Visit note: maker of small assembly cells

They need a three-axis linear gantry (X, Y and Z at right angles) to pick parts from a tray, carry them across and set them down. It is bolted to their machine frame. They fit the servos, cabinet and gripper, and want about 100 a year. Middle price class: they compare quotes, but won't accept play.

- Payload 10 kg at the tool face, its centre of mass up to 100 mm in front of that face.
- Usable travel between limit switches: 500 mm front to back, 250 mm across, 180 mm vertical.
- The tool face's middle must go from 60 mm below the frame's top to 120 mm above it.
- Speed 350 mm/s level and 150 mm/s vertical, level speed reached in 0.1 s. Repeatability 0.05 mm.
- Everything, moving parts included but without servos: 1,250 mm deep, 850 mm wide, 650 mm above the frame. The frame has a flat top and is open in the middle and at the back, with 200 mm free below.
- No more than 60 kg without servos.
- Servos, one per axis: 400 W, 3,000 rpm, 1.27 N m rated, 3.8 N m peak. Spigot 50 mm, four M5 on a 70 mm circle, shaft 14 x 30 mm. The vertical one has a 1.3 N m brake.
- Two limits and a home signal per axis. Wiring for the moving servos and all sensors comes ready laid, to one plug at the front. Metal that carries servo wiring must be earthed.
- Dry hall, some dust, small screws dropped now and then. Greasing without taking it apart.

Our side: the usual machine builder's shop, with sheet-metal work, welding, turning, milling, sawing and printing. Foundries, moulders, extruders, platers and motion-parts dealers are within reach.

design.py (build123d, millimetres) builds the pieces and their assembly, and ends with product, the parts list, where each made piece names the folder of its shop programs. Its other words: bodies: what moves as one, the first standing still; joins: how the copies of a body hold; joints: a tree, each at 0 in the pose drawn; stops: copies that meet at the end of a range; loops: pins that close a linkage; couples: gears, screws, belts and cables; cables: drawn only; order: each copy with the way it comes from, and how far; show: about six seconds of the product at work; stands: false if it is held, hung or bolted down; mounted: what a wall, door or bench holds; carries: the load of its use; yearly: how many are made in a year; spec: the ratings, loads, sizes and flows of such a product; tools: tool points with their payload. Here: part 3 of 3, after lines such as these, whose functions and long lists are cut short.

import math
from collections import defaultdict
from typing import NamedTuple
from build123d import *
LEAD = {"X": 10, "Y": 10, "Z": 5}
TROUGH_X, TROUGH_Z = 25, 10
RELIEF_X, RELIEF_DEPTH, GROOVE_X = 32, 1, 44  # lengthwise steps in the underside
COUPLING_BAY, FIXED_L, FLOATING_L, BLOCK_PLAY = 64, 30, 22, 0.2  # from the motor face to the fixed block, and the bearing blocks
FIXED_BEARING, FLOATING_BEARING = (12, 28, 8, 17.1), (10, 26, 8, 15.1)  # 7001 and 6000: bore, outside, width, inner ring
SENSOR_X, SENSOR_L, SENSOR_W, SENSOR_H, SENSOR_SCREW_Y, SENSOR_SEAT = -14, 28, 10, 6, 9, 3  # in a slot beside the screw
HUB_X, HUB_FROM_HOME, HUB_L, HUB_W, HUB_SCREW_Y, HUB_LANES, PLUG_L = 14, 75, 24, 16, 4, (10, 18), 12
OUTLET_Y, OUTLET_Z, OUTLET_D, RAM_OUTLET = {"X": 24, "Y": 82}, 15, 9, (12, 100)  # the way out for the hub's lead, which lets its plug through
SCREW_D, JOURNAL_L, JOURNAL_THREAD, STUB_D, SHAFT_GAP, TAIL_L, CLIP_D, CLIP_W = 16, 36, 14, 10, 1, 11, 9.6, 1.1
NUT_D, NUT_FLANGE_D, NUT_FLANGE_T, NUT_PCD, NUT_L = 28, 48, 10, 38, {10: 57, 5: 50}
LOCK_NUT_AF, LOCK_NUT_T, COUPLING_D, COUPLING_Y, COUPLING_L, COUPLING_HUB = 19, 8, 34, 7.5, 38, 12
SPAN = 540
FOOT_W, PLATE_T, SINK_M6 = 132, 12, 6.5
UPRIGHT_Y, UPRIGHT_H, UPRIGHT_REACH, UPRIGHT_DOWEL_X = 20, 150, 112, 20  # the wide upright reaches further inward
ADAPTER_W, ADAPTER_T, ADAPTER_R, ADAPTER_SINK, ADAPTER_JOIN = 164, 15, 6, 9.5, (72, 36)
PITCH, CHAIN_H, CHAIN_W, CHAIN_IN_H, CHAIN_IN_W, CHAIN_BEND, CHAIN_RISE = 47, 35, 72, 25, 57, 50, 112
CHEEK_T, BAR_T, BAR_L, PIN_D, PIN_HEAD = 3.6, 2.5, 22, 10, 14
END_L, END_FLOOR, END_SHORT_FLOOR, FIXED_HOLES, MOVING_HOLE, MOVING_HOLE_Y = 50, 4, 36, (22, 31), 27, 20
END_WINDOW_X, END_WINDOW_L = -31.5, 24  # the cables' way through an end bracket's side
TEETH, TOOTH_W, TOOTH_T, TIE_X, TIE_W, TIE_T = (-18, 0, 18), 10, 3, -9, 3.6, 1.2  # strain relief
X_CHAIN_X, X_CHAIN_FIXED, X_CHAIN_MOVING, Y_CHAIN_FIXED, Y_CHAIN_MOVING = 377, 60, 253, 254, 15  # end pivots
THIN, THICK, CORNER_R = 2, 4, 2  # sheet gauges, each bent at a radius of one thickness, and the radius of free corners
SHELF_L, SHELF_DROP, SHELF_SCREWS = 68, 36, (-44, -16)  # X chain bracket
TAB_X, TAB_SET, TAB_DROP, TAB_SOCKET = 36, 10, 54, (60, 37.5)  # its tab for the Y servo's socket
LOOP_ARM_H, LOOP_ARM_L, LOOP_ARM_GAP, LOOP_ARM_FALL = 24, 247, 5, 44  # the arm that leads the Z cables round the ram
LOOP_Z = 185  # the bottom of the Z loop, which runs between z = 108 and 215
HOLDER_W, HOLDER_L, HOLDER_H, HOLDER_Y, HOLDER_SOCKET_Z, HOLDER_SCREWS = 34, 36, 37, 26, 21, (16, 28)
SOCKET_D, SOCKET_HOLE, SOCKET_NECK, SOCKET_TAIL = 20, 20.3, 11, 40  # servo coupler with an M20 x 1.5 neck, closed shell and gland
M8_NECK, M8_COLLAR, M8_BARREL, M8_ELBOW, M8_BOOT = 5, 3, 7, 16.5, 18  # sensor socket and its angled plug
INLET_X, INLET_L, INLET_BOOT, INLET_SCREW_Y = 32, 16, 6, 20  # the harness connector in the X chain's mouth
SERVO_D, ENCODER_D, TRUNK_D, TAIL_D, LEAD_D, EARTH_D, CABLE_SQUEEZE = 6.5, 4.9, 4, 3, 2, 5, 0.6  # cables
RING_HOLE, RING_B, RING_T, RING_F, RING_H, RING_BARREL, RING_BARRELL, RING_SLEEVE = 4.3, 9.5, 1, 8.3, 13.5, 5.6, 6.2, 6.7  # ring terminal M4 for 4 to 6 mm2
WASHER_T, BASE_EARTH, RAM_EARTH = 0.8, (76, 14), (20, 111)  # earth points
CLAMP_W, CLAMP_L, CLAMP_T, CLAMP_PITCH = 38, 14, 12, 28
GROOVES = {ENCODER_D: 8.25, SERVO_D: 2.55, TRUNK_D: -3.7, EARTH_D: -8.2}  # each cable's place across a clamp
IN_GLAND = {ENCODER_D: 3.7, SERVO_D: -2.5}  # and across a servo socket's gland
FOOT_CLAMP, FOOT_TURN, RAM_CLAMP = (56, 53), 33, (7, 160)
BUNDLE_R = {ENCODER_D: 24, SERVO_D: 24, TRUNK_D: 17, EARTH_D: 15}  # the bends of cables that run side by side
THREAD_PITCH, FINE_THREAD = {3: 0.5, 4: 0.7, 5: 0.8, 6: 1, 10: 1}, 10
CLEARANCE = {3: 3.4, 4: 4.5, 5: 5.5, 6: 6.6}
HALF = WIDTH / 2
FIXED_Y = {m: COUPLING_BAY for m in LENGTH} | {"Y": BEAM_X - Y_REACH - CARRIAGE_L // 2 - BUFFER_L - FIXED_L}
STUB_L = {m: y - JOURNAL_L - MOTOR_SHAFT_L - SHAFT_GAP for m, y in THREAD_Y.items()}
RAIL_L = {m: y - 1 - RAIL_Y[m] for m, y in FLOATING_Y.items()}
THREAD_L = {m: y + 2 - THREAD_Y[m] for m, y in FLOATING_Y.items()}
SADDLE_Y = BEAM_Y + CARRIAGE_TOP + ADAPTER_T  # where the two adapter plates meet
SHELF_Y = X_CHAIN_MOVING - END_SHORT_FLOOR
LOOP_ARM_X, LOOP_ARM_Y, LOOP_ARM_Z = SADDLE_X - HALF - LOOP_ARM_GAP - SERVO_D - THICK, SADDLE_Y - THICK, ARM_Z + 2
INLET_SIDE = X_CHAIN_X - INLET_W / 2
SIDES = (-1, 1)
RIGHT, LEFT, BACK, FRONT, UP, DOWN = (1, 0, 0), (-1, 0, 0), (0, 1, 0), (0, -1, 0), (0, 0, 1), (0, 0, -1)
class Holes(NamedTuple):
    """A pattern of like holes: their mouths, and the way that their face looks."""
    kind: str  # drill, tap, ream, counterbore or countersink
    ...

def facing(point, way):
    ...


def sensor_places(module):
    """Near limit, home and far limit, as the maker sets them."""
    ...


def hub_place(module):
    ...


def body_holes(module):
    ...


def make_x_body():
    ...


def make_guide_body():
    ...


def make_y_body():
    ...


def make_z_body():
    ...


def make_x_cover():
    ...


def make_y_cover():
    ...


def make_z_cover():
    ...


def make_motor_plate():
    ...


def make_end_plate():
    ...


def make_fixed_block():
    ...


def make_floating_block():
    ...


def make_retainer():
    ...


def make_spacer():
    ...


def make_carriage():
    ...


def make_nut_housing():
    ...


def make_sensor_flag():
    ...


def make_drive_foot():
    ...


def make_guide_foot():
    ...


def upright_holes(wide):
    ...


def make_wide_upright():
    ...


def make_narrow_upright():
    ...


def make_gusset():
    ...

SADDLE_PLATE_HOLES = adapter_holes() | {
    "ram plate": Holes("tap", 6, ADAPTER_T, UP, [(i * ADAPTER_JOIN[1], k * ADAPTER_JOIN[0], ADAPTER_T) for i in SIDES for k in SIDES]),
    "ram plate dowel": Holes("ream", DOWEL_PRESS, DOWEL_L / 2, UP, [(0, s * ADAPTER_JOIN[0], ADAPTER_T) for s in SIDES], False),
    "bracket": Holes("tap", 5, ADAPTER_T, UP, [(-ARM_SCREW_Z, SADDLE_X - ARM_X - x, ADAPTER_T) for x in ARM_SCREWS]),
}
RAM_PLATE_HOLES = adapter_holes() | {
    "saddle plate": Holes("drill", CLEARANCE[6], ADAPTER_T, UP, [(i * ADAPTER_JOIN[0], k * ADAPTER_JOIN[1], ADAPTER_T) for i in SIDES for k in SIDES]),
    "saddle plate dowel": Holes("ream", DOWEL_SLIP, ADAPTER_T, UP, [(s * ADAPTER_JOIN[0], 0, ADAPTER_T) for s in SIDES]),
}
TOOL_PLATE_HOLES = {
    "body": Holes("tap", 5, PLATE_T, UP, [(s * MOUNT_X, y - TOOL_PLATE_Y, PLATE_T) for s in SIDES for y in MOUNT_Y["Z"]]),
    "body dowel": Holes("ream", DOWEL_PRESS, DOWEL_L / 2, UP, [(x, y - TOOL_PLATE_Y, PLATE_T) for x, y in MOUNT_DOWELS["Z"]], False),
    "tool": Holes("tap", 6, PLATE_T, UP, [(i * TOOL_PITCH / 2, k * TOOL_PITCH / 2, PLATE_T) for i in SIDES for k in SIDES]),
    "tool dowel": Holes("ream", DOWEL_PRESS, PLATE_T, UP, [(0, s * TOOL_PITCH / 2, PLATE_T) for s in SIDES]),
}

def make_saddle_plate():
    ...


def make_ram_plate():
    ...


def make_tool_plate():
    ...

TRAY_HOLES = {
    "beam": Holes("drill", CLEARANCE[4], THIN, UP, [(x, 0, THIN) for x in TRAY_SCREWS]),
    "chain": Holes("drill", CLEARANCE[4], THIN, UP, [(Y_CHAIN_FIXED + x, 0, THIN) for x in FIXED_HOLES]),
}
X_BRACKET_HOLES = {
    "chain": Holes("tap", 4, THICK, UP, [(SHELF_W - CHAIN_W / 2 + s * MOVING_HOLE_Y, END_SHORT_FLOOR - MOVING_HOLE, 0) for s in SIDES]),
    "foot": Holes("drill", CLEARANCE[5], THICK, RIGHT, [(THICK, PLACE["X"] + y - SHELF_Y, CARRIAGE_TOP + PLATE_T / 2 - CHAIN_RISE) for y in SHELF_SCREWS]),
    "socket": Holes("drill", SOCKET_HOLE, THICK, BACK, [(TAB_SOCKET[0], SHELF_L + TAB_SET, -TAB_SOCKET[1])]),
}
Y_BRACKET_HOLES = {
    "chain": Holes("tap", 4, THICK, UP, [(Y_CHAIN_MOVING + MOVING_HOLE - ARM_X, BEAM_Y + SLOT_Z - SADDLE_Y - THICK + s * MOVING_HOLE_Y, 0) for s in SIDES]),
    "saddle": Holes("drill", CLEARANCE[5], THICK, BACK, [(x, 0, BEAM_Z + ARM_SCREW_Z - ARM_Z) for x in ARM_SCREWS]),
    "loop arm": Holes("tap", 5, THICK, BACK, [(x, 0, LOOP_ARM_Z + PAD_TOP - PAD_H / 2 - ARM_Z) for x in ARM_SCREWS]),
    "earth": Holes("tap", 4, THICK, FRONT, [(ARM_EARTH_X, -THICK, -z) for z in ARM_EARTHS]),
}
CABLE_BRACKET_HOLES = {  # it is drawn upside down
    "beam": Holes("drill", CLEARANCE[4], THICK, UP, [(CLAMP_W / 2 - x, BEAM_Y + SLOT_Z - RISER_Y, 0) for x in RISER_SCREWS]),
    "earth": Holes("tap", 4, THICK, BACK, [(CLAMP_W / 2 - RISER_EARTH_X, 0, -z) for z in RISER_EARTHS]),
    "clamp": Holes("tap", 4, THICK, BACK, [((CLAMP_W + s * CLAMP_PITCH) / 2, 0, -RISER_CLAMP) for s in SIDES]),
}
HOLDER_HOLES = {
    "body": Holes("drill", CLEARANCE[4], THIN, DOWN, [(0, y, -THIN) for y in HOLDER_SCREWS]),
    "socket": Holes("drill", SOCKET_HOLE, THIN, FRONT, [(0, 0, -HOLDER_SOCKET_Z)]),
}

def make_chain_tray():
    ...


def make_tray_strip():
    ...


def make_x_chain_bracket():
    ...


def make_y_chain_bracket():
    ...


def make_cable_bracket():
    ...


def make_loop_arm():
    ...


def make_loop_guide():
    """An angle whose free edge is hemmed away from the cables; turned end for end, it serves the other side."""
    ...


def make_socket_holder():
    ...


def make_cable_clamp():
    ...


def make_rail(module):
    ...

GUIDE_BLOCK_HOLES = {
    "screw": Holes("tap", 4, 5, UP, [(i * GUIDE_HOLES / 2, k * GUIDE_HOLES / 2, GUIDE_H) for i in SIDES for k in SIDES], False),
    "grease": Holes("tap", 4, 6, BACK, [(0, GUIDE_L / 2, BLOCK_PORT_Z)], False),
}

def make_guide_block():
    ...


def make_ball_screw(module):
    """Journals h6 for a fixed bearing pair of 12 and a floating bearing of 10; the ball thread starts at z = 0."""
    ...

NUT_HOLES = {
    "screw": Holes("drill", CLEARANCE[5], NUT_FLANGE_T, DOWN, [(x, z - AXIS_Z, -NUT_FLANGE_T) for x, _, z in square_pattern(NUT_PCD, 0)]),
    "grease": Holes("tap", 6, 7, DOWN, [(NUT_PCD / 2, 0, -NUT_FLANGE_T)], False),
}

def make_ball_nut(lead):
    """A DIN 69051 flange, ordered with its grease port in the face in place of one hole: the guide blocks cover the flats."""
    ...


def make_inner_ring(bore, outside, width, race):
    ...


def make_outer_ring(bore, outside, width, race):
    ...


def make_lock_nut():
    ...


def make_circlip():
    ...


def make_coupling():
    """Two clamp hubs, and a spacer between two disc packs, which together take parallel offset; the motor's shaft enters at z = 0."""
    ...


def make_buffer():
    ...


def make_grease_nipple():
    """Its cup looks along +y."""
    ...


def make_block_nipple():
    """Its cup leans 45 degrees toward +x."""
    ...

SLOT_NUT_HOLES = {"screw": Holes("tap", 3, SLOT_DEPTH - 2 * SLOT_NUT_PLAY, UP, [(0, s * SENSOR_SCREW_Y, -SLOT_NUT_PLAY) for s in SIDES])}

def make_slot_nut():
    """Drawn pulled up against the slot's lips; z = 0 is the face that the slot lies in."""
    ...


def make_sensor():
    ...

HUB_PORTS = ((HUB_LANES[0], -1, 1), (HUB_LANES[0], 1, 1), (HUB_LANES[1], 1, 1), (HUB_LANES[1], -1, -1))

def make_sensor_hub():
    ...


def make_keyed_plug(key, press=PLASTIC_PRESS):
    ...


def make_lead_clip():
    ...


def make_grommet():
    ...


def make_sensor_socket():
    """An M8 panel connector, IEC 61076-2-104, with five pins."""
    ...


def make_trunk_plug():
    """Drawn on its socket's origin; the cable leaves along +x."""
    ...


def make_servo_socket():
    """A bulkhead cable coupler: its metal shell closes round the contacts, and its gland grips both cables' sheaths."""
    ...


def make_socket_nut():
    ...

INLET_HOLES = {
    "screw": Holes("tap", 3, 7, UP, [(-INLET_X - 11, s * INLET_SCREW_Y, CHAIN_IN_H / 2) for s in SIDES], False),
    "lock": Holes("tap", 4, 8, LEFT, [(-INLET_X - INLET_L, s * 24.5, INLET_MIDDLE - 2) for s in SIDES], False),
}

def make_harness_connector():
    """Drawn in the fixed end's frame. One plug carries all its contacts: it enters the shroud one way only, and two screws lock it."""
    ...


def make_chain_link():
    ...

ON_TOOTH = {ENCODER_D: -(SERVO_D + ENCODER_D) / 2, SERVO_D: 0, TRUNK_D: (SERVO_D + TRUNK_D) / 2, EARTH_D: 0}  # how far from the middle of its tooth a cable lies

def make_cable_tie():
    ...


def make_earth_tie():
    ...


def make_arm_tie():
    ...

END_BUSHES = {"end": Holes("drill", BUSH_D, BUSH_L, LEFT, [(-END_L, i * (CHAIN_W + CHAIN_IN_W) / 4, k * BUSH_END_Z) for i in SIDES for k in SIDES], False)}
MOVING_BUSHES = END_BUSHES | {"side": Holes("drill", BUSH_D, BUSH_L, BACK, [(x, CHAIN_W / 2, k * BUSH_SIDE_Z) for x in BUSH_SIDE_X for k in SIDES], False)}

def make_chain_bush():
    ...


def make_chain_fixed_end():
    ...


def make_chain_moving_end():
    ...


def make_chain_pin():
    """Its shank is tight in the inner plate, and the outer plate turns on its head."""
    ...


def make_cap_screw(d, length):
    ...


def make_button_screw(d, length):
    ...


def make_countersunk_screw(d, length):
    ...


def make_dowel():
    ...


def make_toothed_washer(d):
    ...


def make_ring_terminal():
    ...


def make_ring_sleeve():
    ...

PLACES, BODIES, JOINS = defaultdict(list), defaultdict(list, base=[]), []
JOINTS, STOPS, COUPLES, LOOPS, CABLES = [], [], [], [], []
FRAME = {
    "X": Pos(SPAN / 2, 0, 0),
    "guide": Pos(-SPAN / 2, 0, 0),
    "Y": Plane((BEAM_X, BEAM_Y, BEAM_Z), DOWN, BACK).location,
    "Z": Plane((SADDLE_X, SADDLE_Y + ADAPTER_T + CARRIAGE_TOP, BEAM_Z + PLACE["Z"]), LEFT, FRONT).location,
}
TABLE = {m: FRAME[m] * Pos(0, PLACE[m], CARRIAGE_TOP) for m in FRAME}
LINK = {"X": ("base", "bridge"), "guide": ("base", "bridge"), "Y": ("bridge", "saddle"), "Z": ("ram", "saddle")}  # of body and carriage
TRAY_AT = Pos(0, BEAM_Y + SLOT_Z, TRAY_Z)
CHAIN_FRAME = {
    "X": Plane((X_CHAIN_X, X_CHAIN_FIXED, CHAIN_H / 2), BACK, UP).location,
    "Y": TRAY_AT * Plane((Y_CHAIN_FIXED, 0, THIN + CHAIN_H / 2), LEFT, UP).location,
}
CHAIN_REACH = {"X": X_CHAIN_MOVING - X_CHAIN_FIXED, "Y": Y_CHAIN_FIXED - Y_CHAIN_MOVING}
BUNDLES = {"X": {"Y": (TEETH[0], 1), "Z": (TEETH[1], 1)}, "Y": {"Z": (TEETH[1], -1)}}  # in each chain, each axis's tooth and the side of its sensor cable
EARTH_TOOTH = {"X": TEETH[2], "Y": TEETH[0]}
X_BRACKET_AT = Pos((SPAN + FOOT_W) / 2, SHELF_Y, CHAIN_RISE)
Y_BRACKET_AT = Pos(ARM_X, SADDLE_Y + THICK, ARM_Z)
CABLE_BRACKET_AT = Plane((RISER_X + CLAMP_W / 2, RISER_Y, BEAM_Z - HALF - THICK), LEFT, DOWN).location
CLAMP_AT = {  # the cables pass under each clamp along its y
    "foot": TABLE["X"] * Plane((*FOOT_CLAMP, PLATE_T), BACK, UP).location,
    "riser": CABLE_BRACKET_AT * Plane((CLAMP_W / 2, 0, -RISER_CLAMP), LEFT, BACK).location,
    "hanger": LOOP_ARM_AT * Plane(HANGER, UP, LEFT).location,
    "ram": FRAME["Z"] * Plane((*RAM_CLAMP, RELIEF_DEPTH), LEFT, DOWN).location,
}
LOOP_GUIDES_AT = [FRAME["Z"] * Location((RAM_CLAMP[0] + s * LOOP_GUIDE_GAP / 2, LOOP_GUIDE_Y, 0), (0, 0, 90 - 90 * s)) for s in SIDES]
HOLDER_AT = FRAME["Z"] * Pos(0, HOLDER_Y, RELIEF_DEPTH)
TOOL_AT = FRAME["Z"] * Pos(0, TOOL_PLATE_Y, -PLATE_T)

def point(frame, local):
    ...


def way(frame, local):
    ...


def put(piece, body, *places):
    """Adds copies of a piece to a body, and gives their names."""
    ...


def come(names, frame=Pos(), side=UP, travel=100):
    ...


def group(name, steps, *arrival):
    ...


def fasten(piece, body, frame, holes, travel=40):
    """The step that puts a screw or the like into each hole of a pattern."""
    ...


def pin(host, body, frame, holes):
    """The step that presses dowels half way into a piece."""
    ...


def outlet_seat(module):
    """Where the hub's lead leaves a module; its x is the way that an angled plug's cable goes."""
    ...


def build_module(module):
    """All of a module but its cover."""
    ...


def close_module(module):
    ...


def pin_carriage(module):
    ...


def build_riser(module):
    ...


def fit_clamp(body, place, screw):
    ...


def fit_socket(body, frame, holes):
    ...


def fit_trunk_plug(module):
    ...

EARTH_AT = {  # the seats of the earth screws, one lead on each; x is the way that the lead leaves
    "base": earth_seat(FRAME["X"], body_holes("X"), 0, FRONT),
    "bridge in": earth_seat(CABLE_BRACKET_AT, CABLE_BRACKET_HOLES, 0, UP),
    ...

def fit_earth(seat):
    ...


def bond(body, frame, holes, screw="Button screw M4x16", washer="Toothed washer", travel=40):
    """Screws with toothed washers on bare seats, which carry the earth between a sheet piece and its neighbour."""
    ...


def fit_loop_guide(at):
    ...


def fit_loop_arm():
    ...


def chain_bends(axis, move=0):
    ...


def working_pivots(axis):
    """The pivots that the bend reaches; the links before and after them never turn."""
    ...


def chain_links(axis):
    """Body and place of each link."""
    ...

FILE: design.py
def build_chain(axis):
    frame, (still, moving), links, bends, working = CHAIN_FRAME[axis], LINK[axis], chain_links(axis), chain_bends(axis), working_pivots(axis)
    end_at = frame * Pos(CHAIN_REACH[axis], 0, CHAIN_RISE)
    before, last = still, put("Chain fixed end", still, frame)
    steps = [come(last)]
    for k, (body, at) in enumerate(links + [(moving, end_at)]):
        piece = put("Chain link" if k < len(links) else "Chain moving end", body, at)
        steps.append(come(piece, at, RIGHT if k < len(links) else LEFT, 40))
        for s in SIDES:
            steps.append(come(put("Chain pin", before, at * facing((0, s * (CHAIN_IN_W / 2 + CHEEK_T), 0), (0, s, 0))), at, (0, s, 0), 20))
            JOINS.append(steps[-1]["put"] + last + ["press"])
        pivot = {"at": at.position, "axis": way(frame, FRONT)}
        if k == working[-1]:
            LOOPS.append({"between": [before, body], **pivot})
        elif k in working:
            JOINTS.append({"name": f"{axis} chain {k + 1}", "type": "hinge", "on": before, "moves": body, **pivot, "range": [-bends[k], CHAIN_BEND - bends[k]], "limp": True})
        before, last = body, piece
    for body, at, end, bushes in ((still, frame, steps[0]["put"], END_BUSHES), (moving, end_at, last, MOVING_BUSHES)):
        for holes in bushes.values():
            steps.append(fasten("Chain bush", body, at, holes, 10))
            JOINS.extend([bush, *end, "press"] for bush in steps[-1]["put"])
        ties = put("Cable tie", body, *[at * Location((TIE_X, tooth, -SERVO_D / 2), (0, 0, 90 - 90 * hand)) for tooth, hand in BUNDLES[axis].values()])
        ties += put("Earth tie", body, at * Pos(TIE_X, EARTH_TOOTH[axis], -SERVO_D / 2))
        steps += [{"put": [tie], "in_place": "tied"} for tie in ties]
        JOINS.extend([tie, *end, "tie"] for tie in ties)
    ears = Holes("drill", CLEARANCE[4], END_FLOOR, UP, [(-MOVING_HOLE, s * MOVING_HOLE_Y, END_FLOOR - CHAIN_H / 2) for s in SIDES])
    return steps, fasten("Button screw M4x8", moving, end_at, ears)


X_CHAIN, X_CHAIN_SCREWS = build_chain("X")
Y_CHAIN, Y_CHAIN_SCREWS = build_chain("Y")
SHELF_CLIP = X_BRACKET_AT * Plane((TAB_X - HUB_W / 2, SHELF_L - 8, -THICK), RIGHT, DOWN).location
TRAY_BOND, TRAY_REST = (TRAY_HOLES["beam"]._replace(mouths=TRAY_HOLES["beam"].mouths[part]) for part in (slice(1), slice(1, None)))
ORDER = [
    *build_module("X"), *close_module("X"), *fit_earth("base"),
    *group("guide module", build_module("guide") + close_module("guide")),
    *build_riser("X"), *build_riser("guide"),
    *group("X chain bracket", [
        come(put("X chain bracket", "bridge", X_BRACKET_AT)),
        come(shelf_clip := put("Lead clip", "bridge", SHELF_CLIP), side=DOWN),
        *fit_socket("bridge", X_BRACKET_AT, X_BRACKET_HOLES["socket"]),
    ], Pos(), RIGHT),
    *bond("bridge", X_BRACKET_AT, X_BRACKET_HOLES["foot"], "Button screw M5x12", "Toothed washer M5"),
    *fit_clamp("bridge", "foot", "Button screw M4x20"),
    pin("Wide upright-1", "bridge", TABLE["X"] * Pos(0, UPRIGHT_Y, PLATE_T), upright_holes(True)["beam dowel"]),
    *group("Y module", [
        *build_module("Y"), *close_module("Y"),
        come(put("Cable bracket", "bridge", CABLE_BRACKET_AT), side=DOWN, travel=120),
        *bond("bridge", CABLE_BRACKET_AT, CABLE_BRACKET_HOLES["beam"]),
    ], FRAME["Y"]),
    fasten("Cap screw M5x16", "bridge", FRAME["Y"], body_holes("Y")["mounting"], 80),
    fit_trunk_plug("Y"),
    *fit_earth("bridge in"), *fit_earth("bridge out"),
    *fit_clamp("bridge", "riser", "Button screw M4x16"),
    pin_carriage("Y"),
    come(put("Saddle plate", "saddle", TABLE["Y"]), TABLE["Y"]),
    fasten("Cap screw M6x16", "saddle", TABLE["Y"], SADDLE_PLATE_HOLES["carriage"]),
    pin("Saddle plate-1", "saddle", TABLE["Y"], SADDLE_PLATE_HOLES["ram plate dowel"]),
    come(put("Tray strip", "bridge", TRAY_AT * Pos(0, 0, -THIN))),
    come(put("Chain tray", "bridge", TRAY_AT)),
    *bond("bridge", TRAY_AT, TRAY_BOND),
    fasten("Button screw M4x16", "bridge", TRAY_AT, TRAY_REST),
    *group("Y chain", Y_CHAIN),
    fasten("Button screw M4x20", "bridge", TRAY_AT, TRAY_HOLES["chain"]._replace(sink=-END_FLOOR)),
    come(put("Y chain bracket", "saddle", Y_BRACKET_AT), side=BACK),
    fasten("Button screw M5x12", "saddle", Y_BRACKET_AT, Y_BRACKET_HOLES["saddle"]),
    Y_CHAIN_SCREWS,

    *group("Z module", [
        *build_module("Z"),
        *group("tool plate", [come(put("Tool plate", "ram", TOOL_AT)), pin("Tool plate-1", "ram", TOOL_AT, TOOL_PLATE_HOLES["body dowel"])], TOOL_AT, DOWN),
        fasten("Cap screw M5x16", "ram", FRAME["Z"], body_holes("Z")["mounting"], 80),
        come(put("Socket holder", "ram", HOLDER_AT), HOLDER_AT, DOWN),
        fasten("Button screw M4x10", "ram", HOLDER_AT, HOLDER_HOLES["body"]),
        *close_module("Z"),
        pin_carriage("Z"),
        come(put("Ram plate", "saddle", TABLE["Z"]), TABLE["Z"]),
        fasten("Cap screw M6x16", "saddle", TABLE["Z"], RAM_PLATE_HOLES["carriage"]),
    ], Pos(), BACK),
    fasten("Cap screw M6x25", "saddle", TABLE["Y"], SADDLE_PLATE_HOLES["ram plate"]._replace(sink=-ADAPTER_T)),
    *fit_socket("ram", HOLDER_AT, HOLDER_HOLES["socket"]), *fit_earth("ram"), fit_trunk_plug("Z"),
    *fit_clamp("ram", "ram", "Button screw M4x20"),
    *[step for at in LOOP_GUIDES_AT for step in fit_loop_guide(at)],
    *fit_loop_arm(), *fit_earth("saddle in"), *fit_earth("saddle out"),
    *group("X chain", X_CHAIN, Pos(), RIGHT),
    X_CHAIN_SCREWS,
    come(put("Harness connector", "base", CHAIN_FRAME["X"]), side=FRONT),
    fasten("Button screw M3x8", "base", CHAIN_FRAME["X"], INLET_HOLES["screw"]._replace(sink=-BAR_T)),
]
JOINS.append([*shelf_clip, "X chain bracket-1", "glue"])


# ======== Cables
def lay(body, frame, d, corners, radius=0):
    """A cable's way along straight runs, each corner rounded to three diameters at least."""
    spots = [point(frame, corner) for corner in corners]
    ways = [(b - a).normalized() for a, b in zip(spots, spots[1:])]
    marks = [(spots[0], ways[0])]
    for corner, arrive, leave in zip(spots[1:], ways, ways[1:]):
        reach = max(3 * d, radius) * math.tan(math.radians(arrive.get_angle(leave)) / 2)
        marks += [(corner - arrive * reach, arrive), (corner + leave * reach, leave)]
    marks.append((spots[-1], ways[-1]))
    return [[body, *marks[0]]] + [[body, *mark] for before, mark in zip(marks, marks[1:]) if (mark[0] - before[0]).length > 1]


def lane(chain, axis, d):
    """How far from the middle of a chain a cable runs."""
    tooth, hand = (EARTH_TOOTH[chain], 0) if d == EARTH_D else BUNDLES[chain][axis]
    return tooth + hand * ON_TOOTH[d]


def in_chain(chain, axis, d):
    return [[body, point(at, (PITCH / 2, lane(chain, axis, d), 0)), way(at, RIGHT)] for body, at in chain_links(chain)[1:]]


def chain_mouths(chain, axis, d):
    """Where a cable passes the pivots of a chain's fixed and moving end."""
    return [point(CHAIN_FRAME[chain], (k * CHAIN_REACH[chain], lane(chain, axis, d), k * CHAIN_RISE + (d - SERVO_D) / 2)) for k in (0, 1)]


def under(place, d, along=0):
    """Where a cable lies under a clamp."""
    return point(CLAMP_AT[place], (GROOVES[d], along, d / 2))


def ring_mouth(seat, beyond=0):
    return point(EARTH_AT[seat], (RING_F + RING_H + beyond, 0, WASHER_T + RING_BARREL / 2))


def plug_mouth(module, beyond=0):
    return point(outlet_seat(module), (M8_BOOT + beyond, 0, M8_ELBOW))


def from_base(axis, d, onward, radius=0):
    """From the harness connector through the X chain, round under its moving end, and along the corners onward."""
    start, end = chain_mouths("X", axis, d)
    apex, first = SHELF_Y - THICK - d, Vector(onward[0])
    return [*lay("base", Pos(), d, [start - (0, INLET_X - INLET_BOOT, 0), start]), *in_chain("X", axis, d),
            *lay("bridge", Pos(), d, [end, (end.X, apex, end.Z), (first.X, apex, first.Z), *onward], radius)]


def over_foot(d, end):
    """Corners under the foot's clamp, round behind the beam and up to end."""
    foot = under("foot", d)
    turn = foot.X + FOOT_TURN + GROOVES[d]
    rise = [(turn, foot.Y - 37, Y_SOCKET.Z)] if d in IN_GLAND else []
    return [*rise, (turn, foot.Y, foot.Z), (end.X, foot.Y, foot.Z), (end.X, end.Y, foot.Z)]


def into_y_chain(d):
    """Corners from the cable bracket's clamp through the window of the chain's fixed end."""
    riser, mouth = under("riser", d), chain_mouths("Y", "Z", d)[0]
    return [(riser.X, riser.Y, mouth.Z), (riser.X, mouth.Y, mouth.Z), mouth]


def leave_y_chain(d):
    """Corners from the pivot of the Y chain's moving end to the turn toward its window."""
    mouth = chain_mouths("Y", "Z", d)[1]
    return [mouth, (Y_CHAIN_MOVING - END_WINDOW_X + GROOVES[d], mouth.Y, mouth.Z)]


def to_saddle():
    """Corners of the earth lead from the Y chain, past the left edge of its bracket and down to the seat below the shelf."""
    start, ring = leave_y_chain(EARTH_D), ring_mouth("saddle in")
    (window, _, z), y, drop = start[-1], SADDLE_Y - 18, ring.X - 22
    return [*start, (window, y, z), (drop, y, z), (drop, ring.Y, ring.Z), ring]


def to_ram(d, onward):
    """Through the Y chain and its window, and on along the loop arm."""
    start = leave_y_chain(d)
    window, _, z = start[-1]
    return [*in_chain("Y", "Z", d), *along_arm(d, [*start, (window, TRAY_AT.position.Y + CHAIN_W / 2 + 1, z)], onward)]


def along_arm(d, start, onward):
    """From the corners start along the loop arm, round the hanging loop, under the ram's clamp and along the corners onward."""
    hanger, ram = under("hanger", d, -CLAMP_L / 2), under("ram", d, -CLAMP_L / 2)
    side = LOOP_ARM_X + THICK + d / 2
    front, high = SADDLE_Y + d / 2, LOOP_ARM_Z + LOOP_ARM_H / 2 + GROOVES[d]
    low, half = high - LOOP_ARM_FALL, (hanger.Y - ram.Y) / 2
    return [
        *lay("saddle", Pos(), d, [*start, (start[-1][0], front, high),
                                  (side, front, high), (side, hanger.Y, low), (hanger.X, hanger.Y, low), hanger], BUNDLE_R[d]),
        ["ram", Vector(ram.X, ram.Y + half, LOOP_Z), Vector(FRONT)],
        *lay("ram", Pos(), d, [(ram.X, ram.Y, LOOP_Z + half), ram + (0, 0, d), *onward]),
    ]


def cable(d, through):
    CABLES.append({"d": d, "finish": "black rubber", "through": through})


for axis in LEAD:
    (near, home, far), hub, mid = sensor_places(axis), hub_place(axis), TROUGH_Z + SENSOR_H / 2
    plugs = [(x, hub + end * (HUB_L / 2 + PLUG_L), mid) for x, end, _ in HUB_PORTS]
    for y, end, plug in zip((near, home, far), (1, -1, -1), plugs):
        nose, turn = y + end * SENSOR_L / 2, y + end * (SENSOR_L / 2 + 3 * LEAD_D)
        cable(LEAD_D, lay(LINK[axis][0], FRAME[axis], LEAD_D, [(SENSOR_X, nose, mid), (SENSOR_X, turn, mid), (plug[0], turn, mid), plug]))
    if axis == "Z":
        (x, y), neck = RAM_OUTLET, RELIEF_DEPTH + M8_NECK
        corners = [(HUB_LANES[1], y + 30, mid), (x, y, neck + 3 * TAIL_D), (x, y, neck)]
    else:
        end = INLET_SIDE - SPAN / 2 if axis == "X" else HALF - M8_NECK
        corners = [(HUB_LANES[1], FIXED_Y[axis] + FIXED_L, mid), *[(x, OUTLET_Y[axis], OUTLET_Z) for x in (HUB_LANES[1], end)]]
    cable(TAIL_D, lay(LINK[axis][0], FRAME[axis], TAIL_D, [plugs[-1], *corners]))

Y_SOCKET = point(X_BRACKET_AT, X_BRACKET_HOLES["socket"].mouths[0]) - (0, SOCKET_TAIL, 0)
Z_SOCKET = point(HOLDER_AT, (0, SOCKET_TAIL, -HOLDER_SOCKET_Z))
IN_CLIP, BASE_RING = point(SHELF_CLIP, (0, 0, 3.4)), ring_mouth("base")
for d, x in IN_GLAND.items():
    cable(d, from_base("Y", d, [Y_SOCKET + (x, 0, 0)], BUNDLE_R[d]))
cable(TRUNK_D, from_base("Y", TRUNK_D, [(chain_mouths("X", "Y", TRUNK_D)[1].X, SHELF_Y + 8, IN_CLIP.Z - 2), IN_CLIP - (0, 14, 0),
                                        (IN_CLIP.X, plug_mouth("Y").Y, IN_CLIP.Z), plug_mouth("Y", 60), plug_mouth("Y")]))
for d, onward in (*[(d, [Z_SOCKET + (x, 0, -25), Z_SOCKET + (x, 0, 0)]) for d, x in IN_GLAND.items()], (TRUNK_D, [plug_mouth("Z", 8), plug_mouth("Z")])):
    cable(d, from_base("Z", d, over_foot(d, under("riser", d)) + into_y_chain(d), BUNDLE_R[d]) + to_ram(d, onward))
cable(EARTH_D, lay("base", Pos(), EARTH_D, [BASE_RING, ring_mouth("base", 4), *[(x, OUTLET_Y["X"] - 2, CHAIN_H / 2 + 5) for x in (BASE_RING.X, INLET_SIDE + 0.4)]]))
cable(EARTH_D, from_base("Z", EARTH_D, [*over_foot(EARTH_D, ring_mouth("bridge in")), ring_mouth("bridge in")]))
cable(EARTH_D, lay("bridge", Pos(), EARTH_D, [ring_mouth("bridge out"), ring_mouth("bridge out", 4), under("riser", EARTH_D) - (0, 0, CLAMP_L / 2 + 4), *into_y_chain(EARTH_D)])
      + in_chain("Y", "Z", EARTH_D) + lay("saddle", Pos(), EARTH_D, to_saddle()))
SADDLE_RING = ring_mouth("saddle out", 5)
cable(EARTH_D, along_arm(EARTH_D, [ring_mouth("saddle out"), SADDLE_RING, (SADDLE_RING.X - 23, SADDLE_Y + 9, SADDLE_RING.Z)], [ring_mouth("ram", 5), ring_mouth("ram")]))


def glide(start, end, seconds):
    count, steps = math.ceil(max(abs(b - a) for a, b in zip(start, end)) / 10), []
    for k in range(1, count + 1):
        move = {axis: a + (b - a) * k / count for axis, a, b in zip("XY", start, end)}
        for axis in "XY":
            drawn, now = chain_bends(axis), chain_bends(axis, move[axis])
            move |= {f"{axis} chain {i + 1}": now[i] - drawn[i] for i in working_pivots(axis)[:-1]}
        steps.append({"move": move, "seconds": seconds / count, "steady": True})
    return steps


HOME, FETCH, SET_DOWN = (0, 0), (320, -130), (120, 110)
RAISE, LOWER = ({"move": {"Z": z}, "seconds": 0.5} for z in (50, -15))
SHOW = [RAISE, *glide(HOME, FETCH, 1.5), LOWER, RAISE, *glide(FETCH, SET_DOWN, 1.2), LOWER, RAISE, *glide(SET_DOWN, HOME, 0.7), {"move": {"Z": 0}, "seconds": 0.5}]


def copies(piece, shape):
    return [place * shape for place in PLACES[piece]]


if __name__ == "__main__":
    assembly = Compound(children=[
        *copies("X body", make_x_body()),  # X body
        *copies("Guide body", make_guide_body()),  # Guide body
        *copies("Y body", make_y_body()),  # Y body
        *copies("Z body", make_z_body()),  # Z body
        *copies("X cover", make_x_cover()),  # X cover
        *copies("Y cover", make_y_cover()),  # Y cover
        *copies("Z cover", make_z_cover()),  # Z cover
        *copies("Motor plate", make_motor_plate()),  # Motor plate
        *copies("End plate", make_end_plate()),  # End plate
        *copies("Fixed block", make_fixed_block()),  # Fixed block
        *copies("Floating block", make_floating_block()),  # Floating block
        *copies("Retainer", make_retainer()),  # Retainer
        *copies("Spacer", make_spacer()),  # Spacer
        *copies("Carriage", make_carriage()),  # Carriage
        *copies("Nut housing", make_nut_housing()),  # Nut housing
        *copies("Sensor flag", make_sensor_flag()),  # Sensor flag
        *copies("Drive foot", make_drive_foot()),  # Drive foot
        *copies("Guide foot", make_guide_foot()),  # Guide foot
        *copies("Wide upright", make_wide_upright()),  # Wide upright
        *copies("Narrow upright", make_narrow_upright()),  # Narrow upright
        *copies("Gusset", make_gusset()),  # Gusset
        *copies("Saddle plate", make_saddle_plate()),  # Saddle plate
        *copies("Ram plate", make_ram_plate()),  # Ram plate
        *copies("Tool plate", make_tool_plate()),  # Tool plate
        *copies("Chain tray", make_chain_tray()),  # Chain tray
        *copies("Tray strip", make_tray_strip()),  # Tray strip
        *copies("X chain bracket", make_x_chain_bracket()),  # X chain bracket
        *copies("Y chain bracket", make_y_chain_bracket()),  # Y chain bracket
        *copies("Cable bracket", make_cable_bracket()),  # Cable bracket
        *copies("Loop arm", make_loop_arm()),  # Loop arm
        *copies("Loop guide", make_loop_guide()),  # Loop guide
        *copies("Socket holder", make_socket_holder()),  # Socket holder
        *copies("Cable clamp", make_cable_clamp()),  # Cable clamp
        *copies("X rail", make_rail("X")),  # X rail
        *copies("X ball screw", make_ball_screw("X")),  # X ball screw
        *copies("X ball nut", make_ball_nut(LEAD["X"])),  # X ball nut
        *copies("Y rail", make_rail("Y")),  # Y rail
        *copies("Y ball screw", make_ball_screw("Y")),  # Y ball screw
        *copies("Y ball nut", make_ball_nut(LEAD["Y"])),  # Y ball nut
        *copies("Z rail", make_rail("Z")),  # Z rail
        *copies("Z ball screw", make_ball_screw("Z")),  # Z ball screw
        *copies("Z ball nut", make_ball_nut(LEAD["Z"])),  # Z ball nut
        *copies("Fixed bearing inner ring", make_inner_ring(*FIXED_BEARING)),  # Fixed bearing inner ring
        *copies("Fixed bearing outer ring", make_outer_ring(*FIXED_BEARING)),  # Fixed bearing outer ring
        *copies("Floating bearing inner ring", make_inner_ring(*FLOATING_BEARING)),  # Floating bearing inner ring
        *copies("Floating bearing outer ring", make_outer_ring(*FLOATING_BEARING)),  # Floating bearing outer ring
        *copies("Guide block", make_guide_block()),  # Guide block
        *copies("Lock nut", make_lock_nut()),  # Lock nut
        *copies("Circlip", make_circlip()),  # Circlip
        *copies("Coupling", make_coupling()),  # Coupling
        *copies("Buffer", make_buffer()),  # Buffer
        *copies("Grease nipple", make_grease_nipple()),  # Grease nipple
        *copies("Block nipple", make_block_nipple()),  # Block nipple
        *copies("Slot nut", make_slot_nut()),  # Slot nut
        *copies("Sensor", make_sensor()),  # Sensor
        *copies("Sensor hub", make_sensor_hub()),  # Sensor hub
        *copies("Sensor plug", make_keyed_plug(1)),  # Sensor plug
        *copies("Hub plug", make_keyed_plug(-1)),  # Hub plug
        *copies("Sensor socket", make_sensor_socket()),  # Sensor socket
        *copies("Trunk plug", make_trunk_plug()),  # Trunk plug
        *copies("Lead clip", make_lead_clip()),  # Lead clip
        *copies("Grommet", make_grommet()),  # Grommet
        *copies("Servo socket", make_servo_socket()),  # Servo socket
        *copies("Socket nut", make_socket_nut()),  # Socket nut
        *copies("Harness connector", make_harness_connector()),  # Harness connector
        *copies("Chain link", make_chain_link()),  # Chain link
        *copies("Chain fixed end", make_chain_fixed_end()),  # Chain fixed end
        *copies("Chain moving end", make_chain_moving_end()),  # Chain moving end
        *copies("Chain pin", make_chain_pin()),  # Chain pin
        *copies("Chain bush", make_chain_bush()),  # Chain bush
        *copies("Dowel", make_dowel()),  # Dowel
        *copies("Cable tie", make_cable_tie()),  # Cable tie
        *copies("Earth tie", make_earth_tie()),  # Earth tie
        *copies("Arm tie", make_arm_tie()),  # Arm tie
        *copies("Toothed washer", make_toothed_washer(4)),  # Toothed washer
        *copies("Toothed washer M5", make_toothed_washer(5)),  # Toothed washer M5
        *copies("Ring terminal", make_ring_terminal()),  # Ring terminal
        *copies("Ring sleeve", make_ring_sleeve()),  # Ring sleeve
        *copies("Cap screw M4x10", make_cap_screw(4, 10)),  # Cap screw M4x10
        *copies("Cap screw M4x12", make_cap_screw(4, 12)),  # Cap screw M4x12
        *copies("Cap screw M4x16", make_cap_screw(4, 16)),  # Cap screw M4x16
        *copies("Cap screw M5x12", make_cap_screw(5, 12)),  # Cap screw M5x12
        *copies("Cap screw M5x16", make_cap_screw(5, 16)),  # Cap screw M5x16
        *copies("Cap screw M5x20", make_cap_screw(5, 20)),  # Cap screw M5x20
        *copies("Cap screw M5x25", make_cap_screw(5, 25)),  # Cap screw M5x25
        *copies("Cap screw M6x16", make_cap_screw(6, 16)),  # Cap screw M6x16
        *copies("Cap screw M6x25", make_cap_screw(6, 25)),  # Cap screw M6x25
        *copies("Button screw M3x6", make_button_screw(3, 6)),  # Button screw M3x6
        *copies("Button screw M3x8", make_button_screw(3, 8)),  # Button screw M3x8
        *copies("Button screw M4x8", make_button_screw(4, 8)),  # Button screw M4x8
        *copies("Button screw M4x10", make_button_screw(4, 10)),  # Button screw M4x10
        *copies("Button screw M4x16", make_button_screw(4, 16)),  # Button screw M4x16
        *copies("Button screw M4x20", make_button_screw(4, 20)),  # Button screw M4x20
        *copies("Button screw M5x12", make_button_screw(5, 12)),  # Button screw M5x12
        *copies("Countersunk screw M3x8", make_countersunk_screw(3, 8)),  # Countersunk screw M3x8
        *copies("Countersunk screw M4x16", make_countersunk_screw(4, 16)),  # Countersunk screw M4x16
    ])


def made(name, material, finish):
    return {name: {"folder": name.lower().replace(" ", "_"), "material": material, "finish": finish}}


def bought(name, material, finish, grams, **more):
    return {"bought": name, "material": material, "finish": finish, "grams": grams, **more}


def thread(male, d, pitch, z0, z1):
    return {"male": male, "d": d, "pitch": pitch, "from": [0, 0, z0], "to": [0, 0, z1]}


def tapped(holes):
    return [{"male": False, "d": holes.size, "pitch": THREAD_PITCH[holes.size], "from": mouth, "to": Vector(mouth) - Vector(holes.face) * holes.depth} for mouth in holes.mouths]


EXTRUDED, PLATE = "aluminium 6063-T6", "aluminium 6061-T6"
GUIDE = "profile rail and block 15, standard, cut to length, 11.4 kN"
CHAIN = "drag chain 25 x 57, R55, with end brackets and tie combs"
ANGULAR = "angular contact ball bearing 7001, 12 x 28 x 8, sealed, matched pair"
SOCKET = "hybrid bulkhead cable coupler, closed shell with two-hole gland, IP65, 3 poles and earth 300 V 10 A, and 6 signal poles"
TIE = "cable tie 3.6 x 140, nylon, 180 N"
RING = "crimp ring terminal M4, yellow, 4-6 mm2"
PIECES = {}
for names, material, finish in (
    (("X body", "Guide body", "Y body", "Z body", "X cover", "Y cover", "Z cover", "Carriage"), EXTRUDED, "anodised aluminium"),
    (("Motor plate", "End plate", "Fixed block", "Floating block"), PLATE, "black anodised"),
    (("Nut housing", "Drive foot", "Guide foot", "Wide upright", "Narrow upright", "Gusset", "Saddle plate", "Ram plate", "Tool plate"), PLATE, "anodised aluminium"),
    (("Retainer", "Spacer"), "steel C45", "blackened steel"),
    (("Sensor flag", "Socket holder"), "steel DC01", "zinc steel"),
    (("Chain tray",), "aluminium 5052-H32", "white paint"),
    (("Tray strip",), "aluminium 5052-H32", "aluminium"),
    (("Loop arm",), "mild steel S235", "black paint"),
    (("X chain bracket", "Y chain bracket", "Cable bracket"), "mild steel S235", "zinc steel"),
    (("Cable clamp",), "PA12", "black plastic"),
    (("Loop guide",), "aluminium 5052-H32", "black paint"),
):
    for name in names:
        PIECES |= made(name, material, finish)
for axis, lead in LEAD.items():
    unit = f"ball screw and nut 16 x {lead}, C7, thread {THREAD_L[axis]:g} long, axial grease port"
    PIECES[f"{axis} rail"] = bought(GUIDE, "bearing steel", "ground steel", round(1.45 * RAIL_L[axis]))
    PIECES[f"{axis} ball screw"] = bought(unit, "bearing steel", "bright steel", round(39 + 0.62 * STUB_L[axis] + 1.445 * THREAD_L[axis]),
                                          threads=[thread(True, SCREW_D, lead, 0, THREAD_L[axis]), thread(True, 12, 1, -JOURNAL_L, JOURNAL_THREAD - JOURNAL_L)])
    PIECES[f"{axis} ball nut"] = bought(unit, "bearing steel", "grey steel", {10: 241, 5: 220}[lead],
                                        threads=[thread(False, SCREW_D, lead, 1 - NUT_FLANGE_T, NUT_L[lead] - NUT_FLANGE_T - 1), *tapped(NUT_HOLES["grease"])])
for name in PLACES:
    kind, _, size = name.partition(" screw ")
    if size:
        PIECES[name] = {"bought": {"Cap": "ISO4762 ", "Button": "ISO7380 ", "Countersunk": "ISO10642 "}[kind] + size, "finish": "blackened steel"}
PIECES |= {
    "Guide block": bought(GUIDE, "bearing steel", "ground steel", 180, threads=tapped(GUIDE_BLOCK_HOLES["screw"]) + tapped(GUIDE_BLOCK_HOLES["grease"])),
    "Fixed bearing inner ring": bought(ANGULAR, "bearing steel", "ground steel", 7),
    "Fixed bearing outer ring": bought(ANGULAR, "bearing steel", "ground steel", 16),
    "Floating bearing inner ring": {"bought": "BEARING 6000"},
    "Floating bearing outer ring": {"bought": "BEARING 6000"},
    "Lock nut": bought("self-locking bearing nut M12 x 1", "steel", "blackened steel", 12, threads=[thread(False, 12, 1, 0, LOCK_NUT_T)]),
    "Circlip": bought("shaft circlip DIN 471 10 x 1", "spring steel", "blackened steel", 0.4, flexible=True),
    "Coupling": bought("double disc coupling 34 x 38 with clamp hubs, bores 14 and 10, 5 N m, parallel offset 0.18", "aluminium", "aluminium", 72),
    "Buffer": bought("polyurethane buffer 15 x 12, 95 Shore A, with M4 stud", "polyurethane", "#c8a23c plastic", 4, threads=[thread(True, 4, 0.7, 0, -6)]),
    "Grease nipple": bought("cup-type grease nipple M6, DIN 3405 C, 90 degrees", "zinc steel", "zinc steel", 8, threads=[thread(True, 6, 1, -5.5, 0)]),
    "Block nipple": bought("cup-type grease nipple M4 for a size 15 block, 45 degrees", "zinc steel", "zinc steel", 1.6, threads=[thread(True, 4, 0.7, -4.5, 0)]),
    "Dowel": {"bought": "ISO2338 5x12"},
    **{name: bought(TIE, "pa66", "black plastic", 0.4, flexible=True) for name in ("Cable tie", "Earth tie", "Arm tie")},
    "Toothed washer": bought("serrated lock washer DIN 6798 A 4.3", "spring steel", "zinc steel", 0.15),
    "Toothed washer M5": bought("serrated lock washer DIN 6798 A 5.3", "spring steel", "zinc steel", 0.26),
    "Ring terminal": bought(RING, "copper, tinned", "tin", 1.48),
    "Ring sleeve": bought(RING, "pvc", "yellow plastic", 0.19),
    "Sensor": bought("flat inductive sensor 24 V 15 mA, range 4 mm, normally closed", "PBT", "dark grey plastic", 12),
    "Slot nut": bought("T-slot nut, slot 4, 26 long, two M3", "zinc steel", "zinc steel", 3.7, threads=tapped(SLOT_NUT_HOLES["screw"])),
    "Sensor plug": bought("keyed 3-pin sensor plug 32 V 1 A", "PBT", "orange plastic", 1),
    "Hub plug": bought("keyed 5-pin plug 32 V 1 A", "PBT", "grey plastic", 1),
    "Sensor hub": bought("passive sensor hub, three ports in and one out, 32 V 2 A", "PBT", "black plastic", 3),
    "Sensor socket": bought("M8 panel connector, 5 pins, IP67, with moulded lead, 30 V 3 A", "brass, nickel plated", "nickel", 7,
                            threads=[thread(True, FINE_THREAD, 1, -M8_NECK, 0), thread(True, 8, 1, M8_COLLAR, M8_COLLAR + M8_BARREL)]),
    "Trunk plug": bought("angled M8 cable plug, 5 poles, IP67, moulded on, 30 V 3 A", "PBT", "black plastic", 5,
                         threads=[thread(False, 8, 1, M8_COLLAR + 0.5, M8_COLLAR + M8_BARREL)]),
    "Lead clip": bought("self-adhesive flat cable clip 16 x 12", "PA6", "white plastic", 0.5),
    "Grommet": bought("slit rubber grommet for a 9 mm hole, 4 mm wall", "rubber", "black rubber", 0.3),
    "Servo socket": bought(SOCKET, "brass, nickel plated", "nickel", 55, threads=[thread(True, SOCKET_D, 1.5, -SOCKET_NECK, 0)]),
    "Socket nut": bought("lock nut M20 x 1.5", "brass, nickel plated", "nickel", 5, threads=[thread(False, SOCKET_D, 1.5, -3, 0)]),
    "Harness connector": bought("modular connector in one polarised shroud, screw-locked: two servo modules 300 V 10 A with 6 signal poles each, one signal module, earth", "PBT", "black plastic", 45,
                                threads=tapped(INLET_HOLES["screw"]) + tapped(INLET_HOLES["lock"])),
    "Chain link": bought(CHAIN, "PA6-GF30", "black plastic", 37),
    "Chain fixed end": bought(CHAIN, "PA6-GF30", "black plastic", 36),
    "Chain moving end": bought(CHAIN, "PA6-GF30", "black plastic", 39),
    "Chain pin": bought(CHAIN, "acetal", "#eee65a plastic", 1.3),
    "Chain bush": bought(CHAIN, "brass, nickel plated", "nickel", 0.4),
}

product = {
    "name": "XYZ gantry on covered ball-screw modules, without motors",
    "yearly": 100,
    "pieces": PIECES,
    "bodies": BODIES,
    "joins": JOINS,
    "joints": sorted(JOINTS, key=lambda joint: joint["type"] != "slide"),
    "stops": STOPS,
    "loops": LOOPS,
    "couples": COUPLES,
    "tools": [{"on": "Tool plate-1", "at": TOOL_AT.position, "payload_kg": 10}],
    "carries": [{"on": ["Tool plate-1"], "newtons": 100}],
    # The three flanges stand open for the user's 400 W servos (frame 60, 1.27 N m, 17-bit encoder; on Z a 1.3 N m brake).
    # A ball screw does not lock itself: until the Z servo is fitted, the ram needs a prop or it sinks to its buffers.
    # Rails, all from the user's cabinet, where the stop button's safety relay cuts the drives and drops the brake:
    #   motor phases: one drive an axis, 230 V, 2.8 A rated and 8.5 A peak; encoders: 5 V 0.2 A from each drive;
    #   brake: 24 V 0.3 A from the Z drive's brake output; sensors: 24 V 0.14 A from the control supply.
    # X servo: stands still, and takes its own lead from the cabinet.
    # Y servo and encoder: harness connector, a screened 6.5 mm motor cable (phases and earth, 4 x 0.75) and a screened 4.9 mm
    #   encoder cable (6 x 0.2), X chain, Servo socket-1, which takes an angled plug. Both sheaths end inside the socket's gland.
    #   Signal poles at both ends: 1 and 2 the encoder's 5 V and 0 V, 3 and 4 its RS-485 data, 5 and 6 the brake, which are spare on Y.
    # Z servo, encoder and brake: harness connector, two like cables, both chains, loop arm, guided loop, Servo socket-2.
    # All that runs in the chains and the loop is PUR chain cable for a moving bend radius of 7.5 diameters.
    # Two limits and a home sensor an axis: 2 mm lead, keyed plug, hub, keyed plug, 3 mm lead; on Y and Z
    #   an M8 socket, trunk plug and 4 mm chain cable (5 x 0.25); harness connector, nine inputs.
    # Earth: sheathed 4 mm2 leads, beside the earth cores of the servo cables, which end on their sockets' shells. One runs from the
    #   harness connector to the X body, one through the X chain to the cable bracket, one from there through the Y chain to the
    #   Y chain bracket, and one from there to the ram. Toothed washers bond cable bracket and tray to the beam, the loop arm to the
    #   Y chain bracket, and the drive foot to the X chain bracket, which the shell of Servo socket-1 earths.
    #   The threads of all screws on toothed washers are cut after anodising.
    "cables": CABLES,
    "order": ORDER,
    "show": SHOW,
    "stands": False,
    "mounted": ["X body-1", "Guide body-1", "Chain fixed end-1"],  # on the user's guarded frame, open between the modules: the ram reaches 135 below them
    "spec": {
        "grams": 50500,
        "mates": [[f"Motor plate-{k}", "PCD 70"] for k in (1, 2, 3)],
    },
}
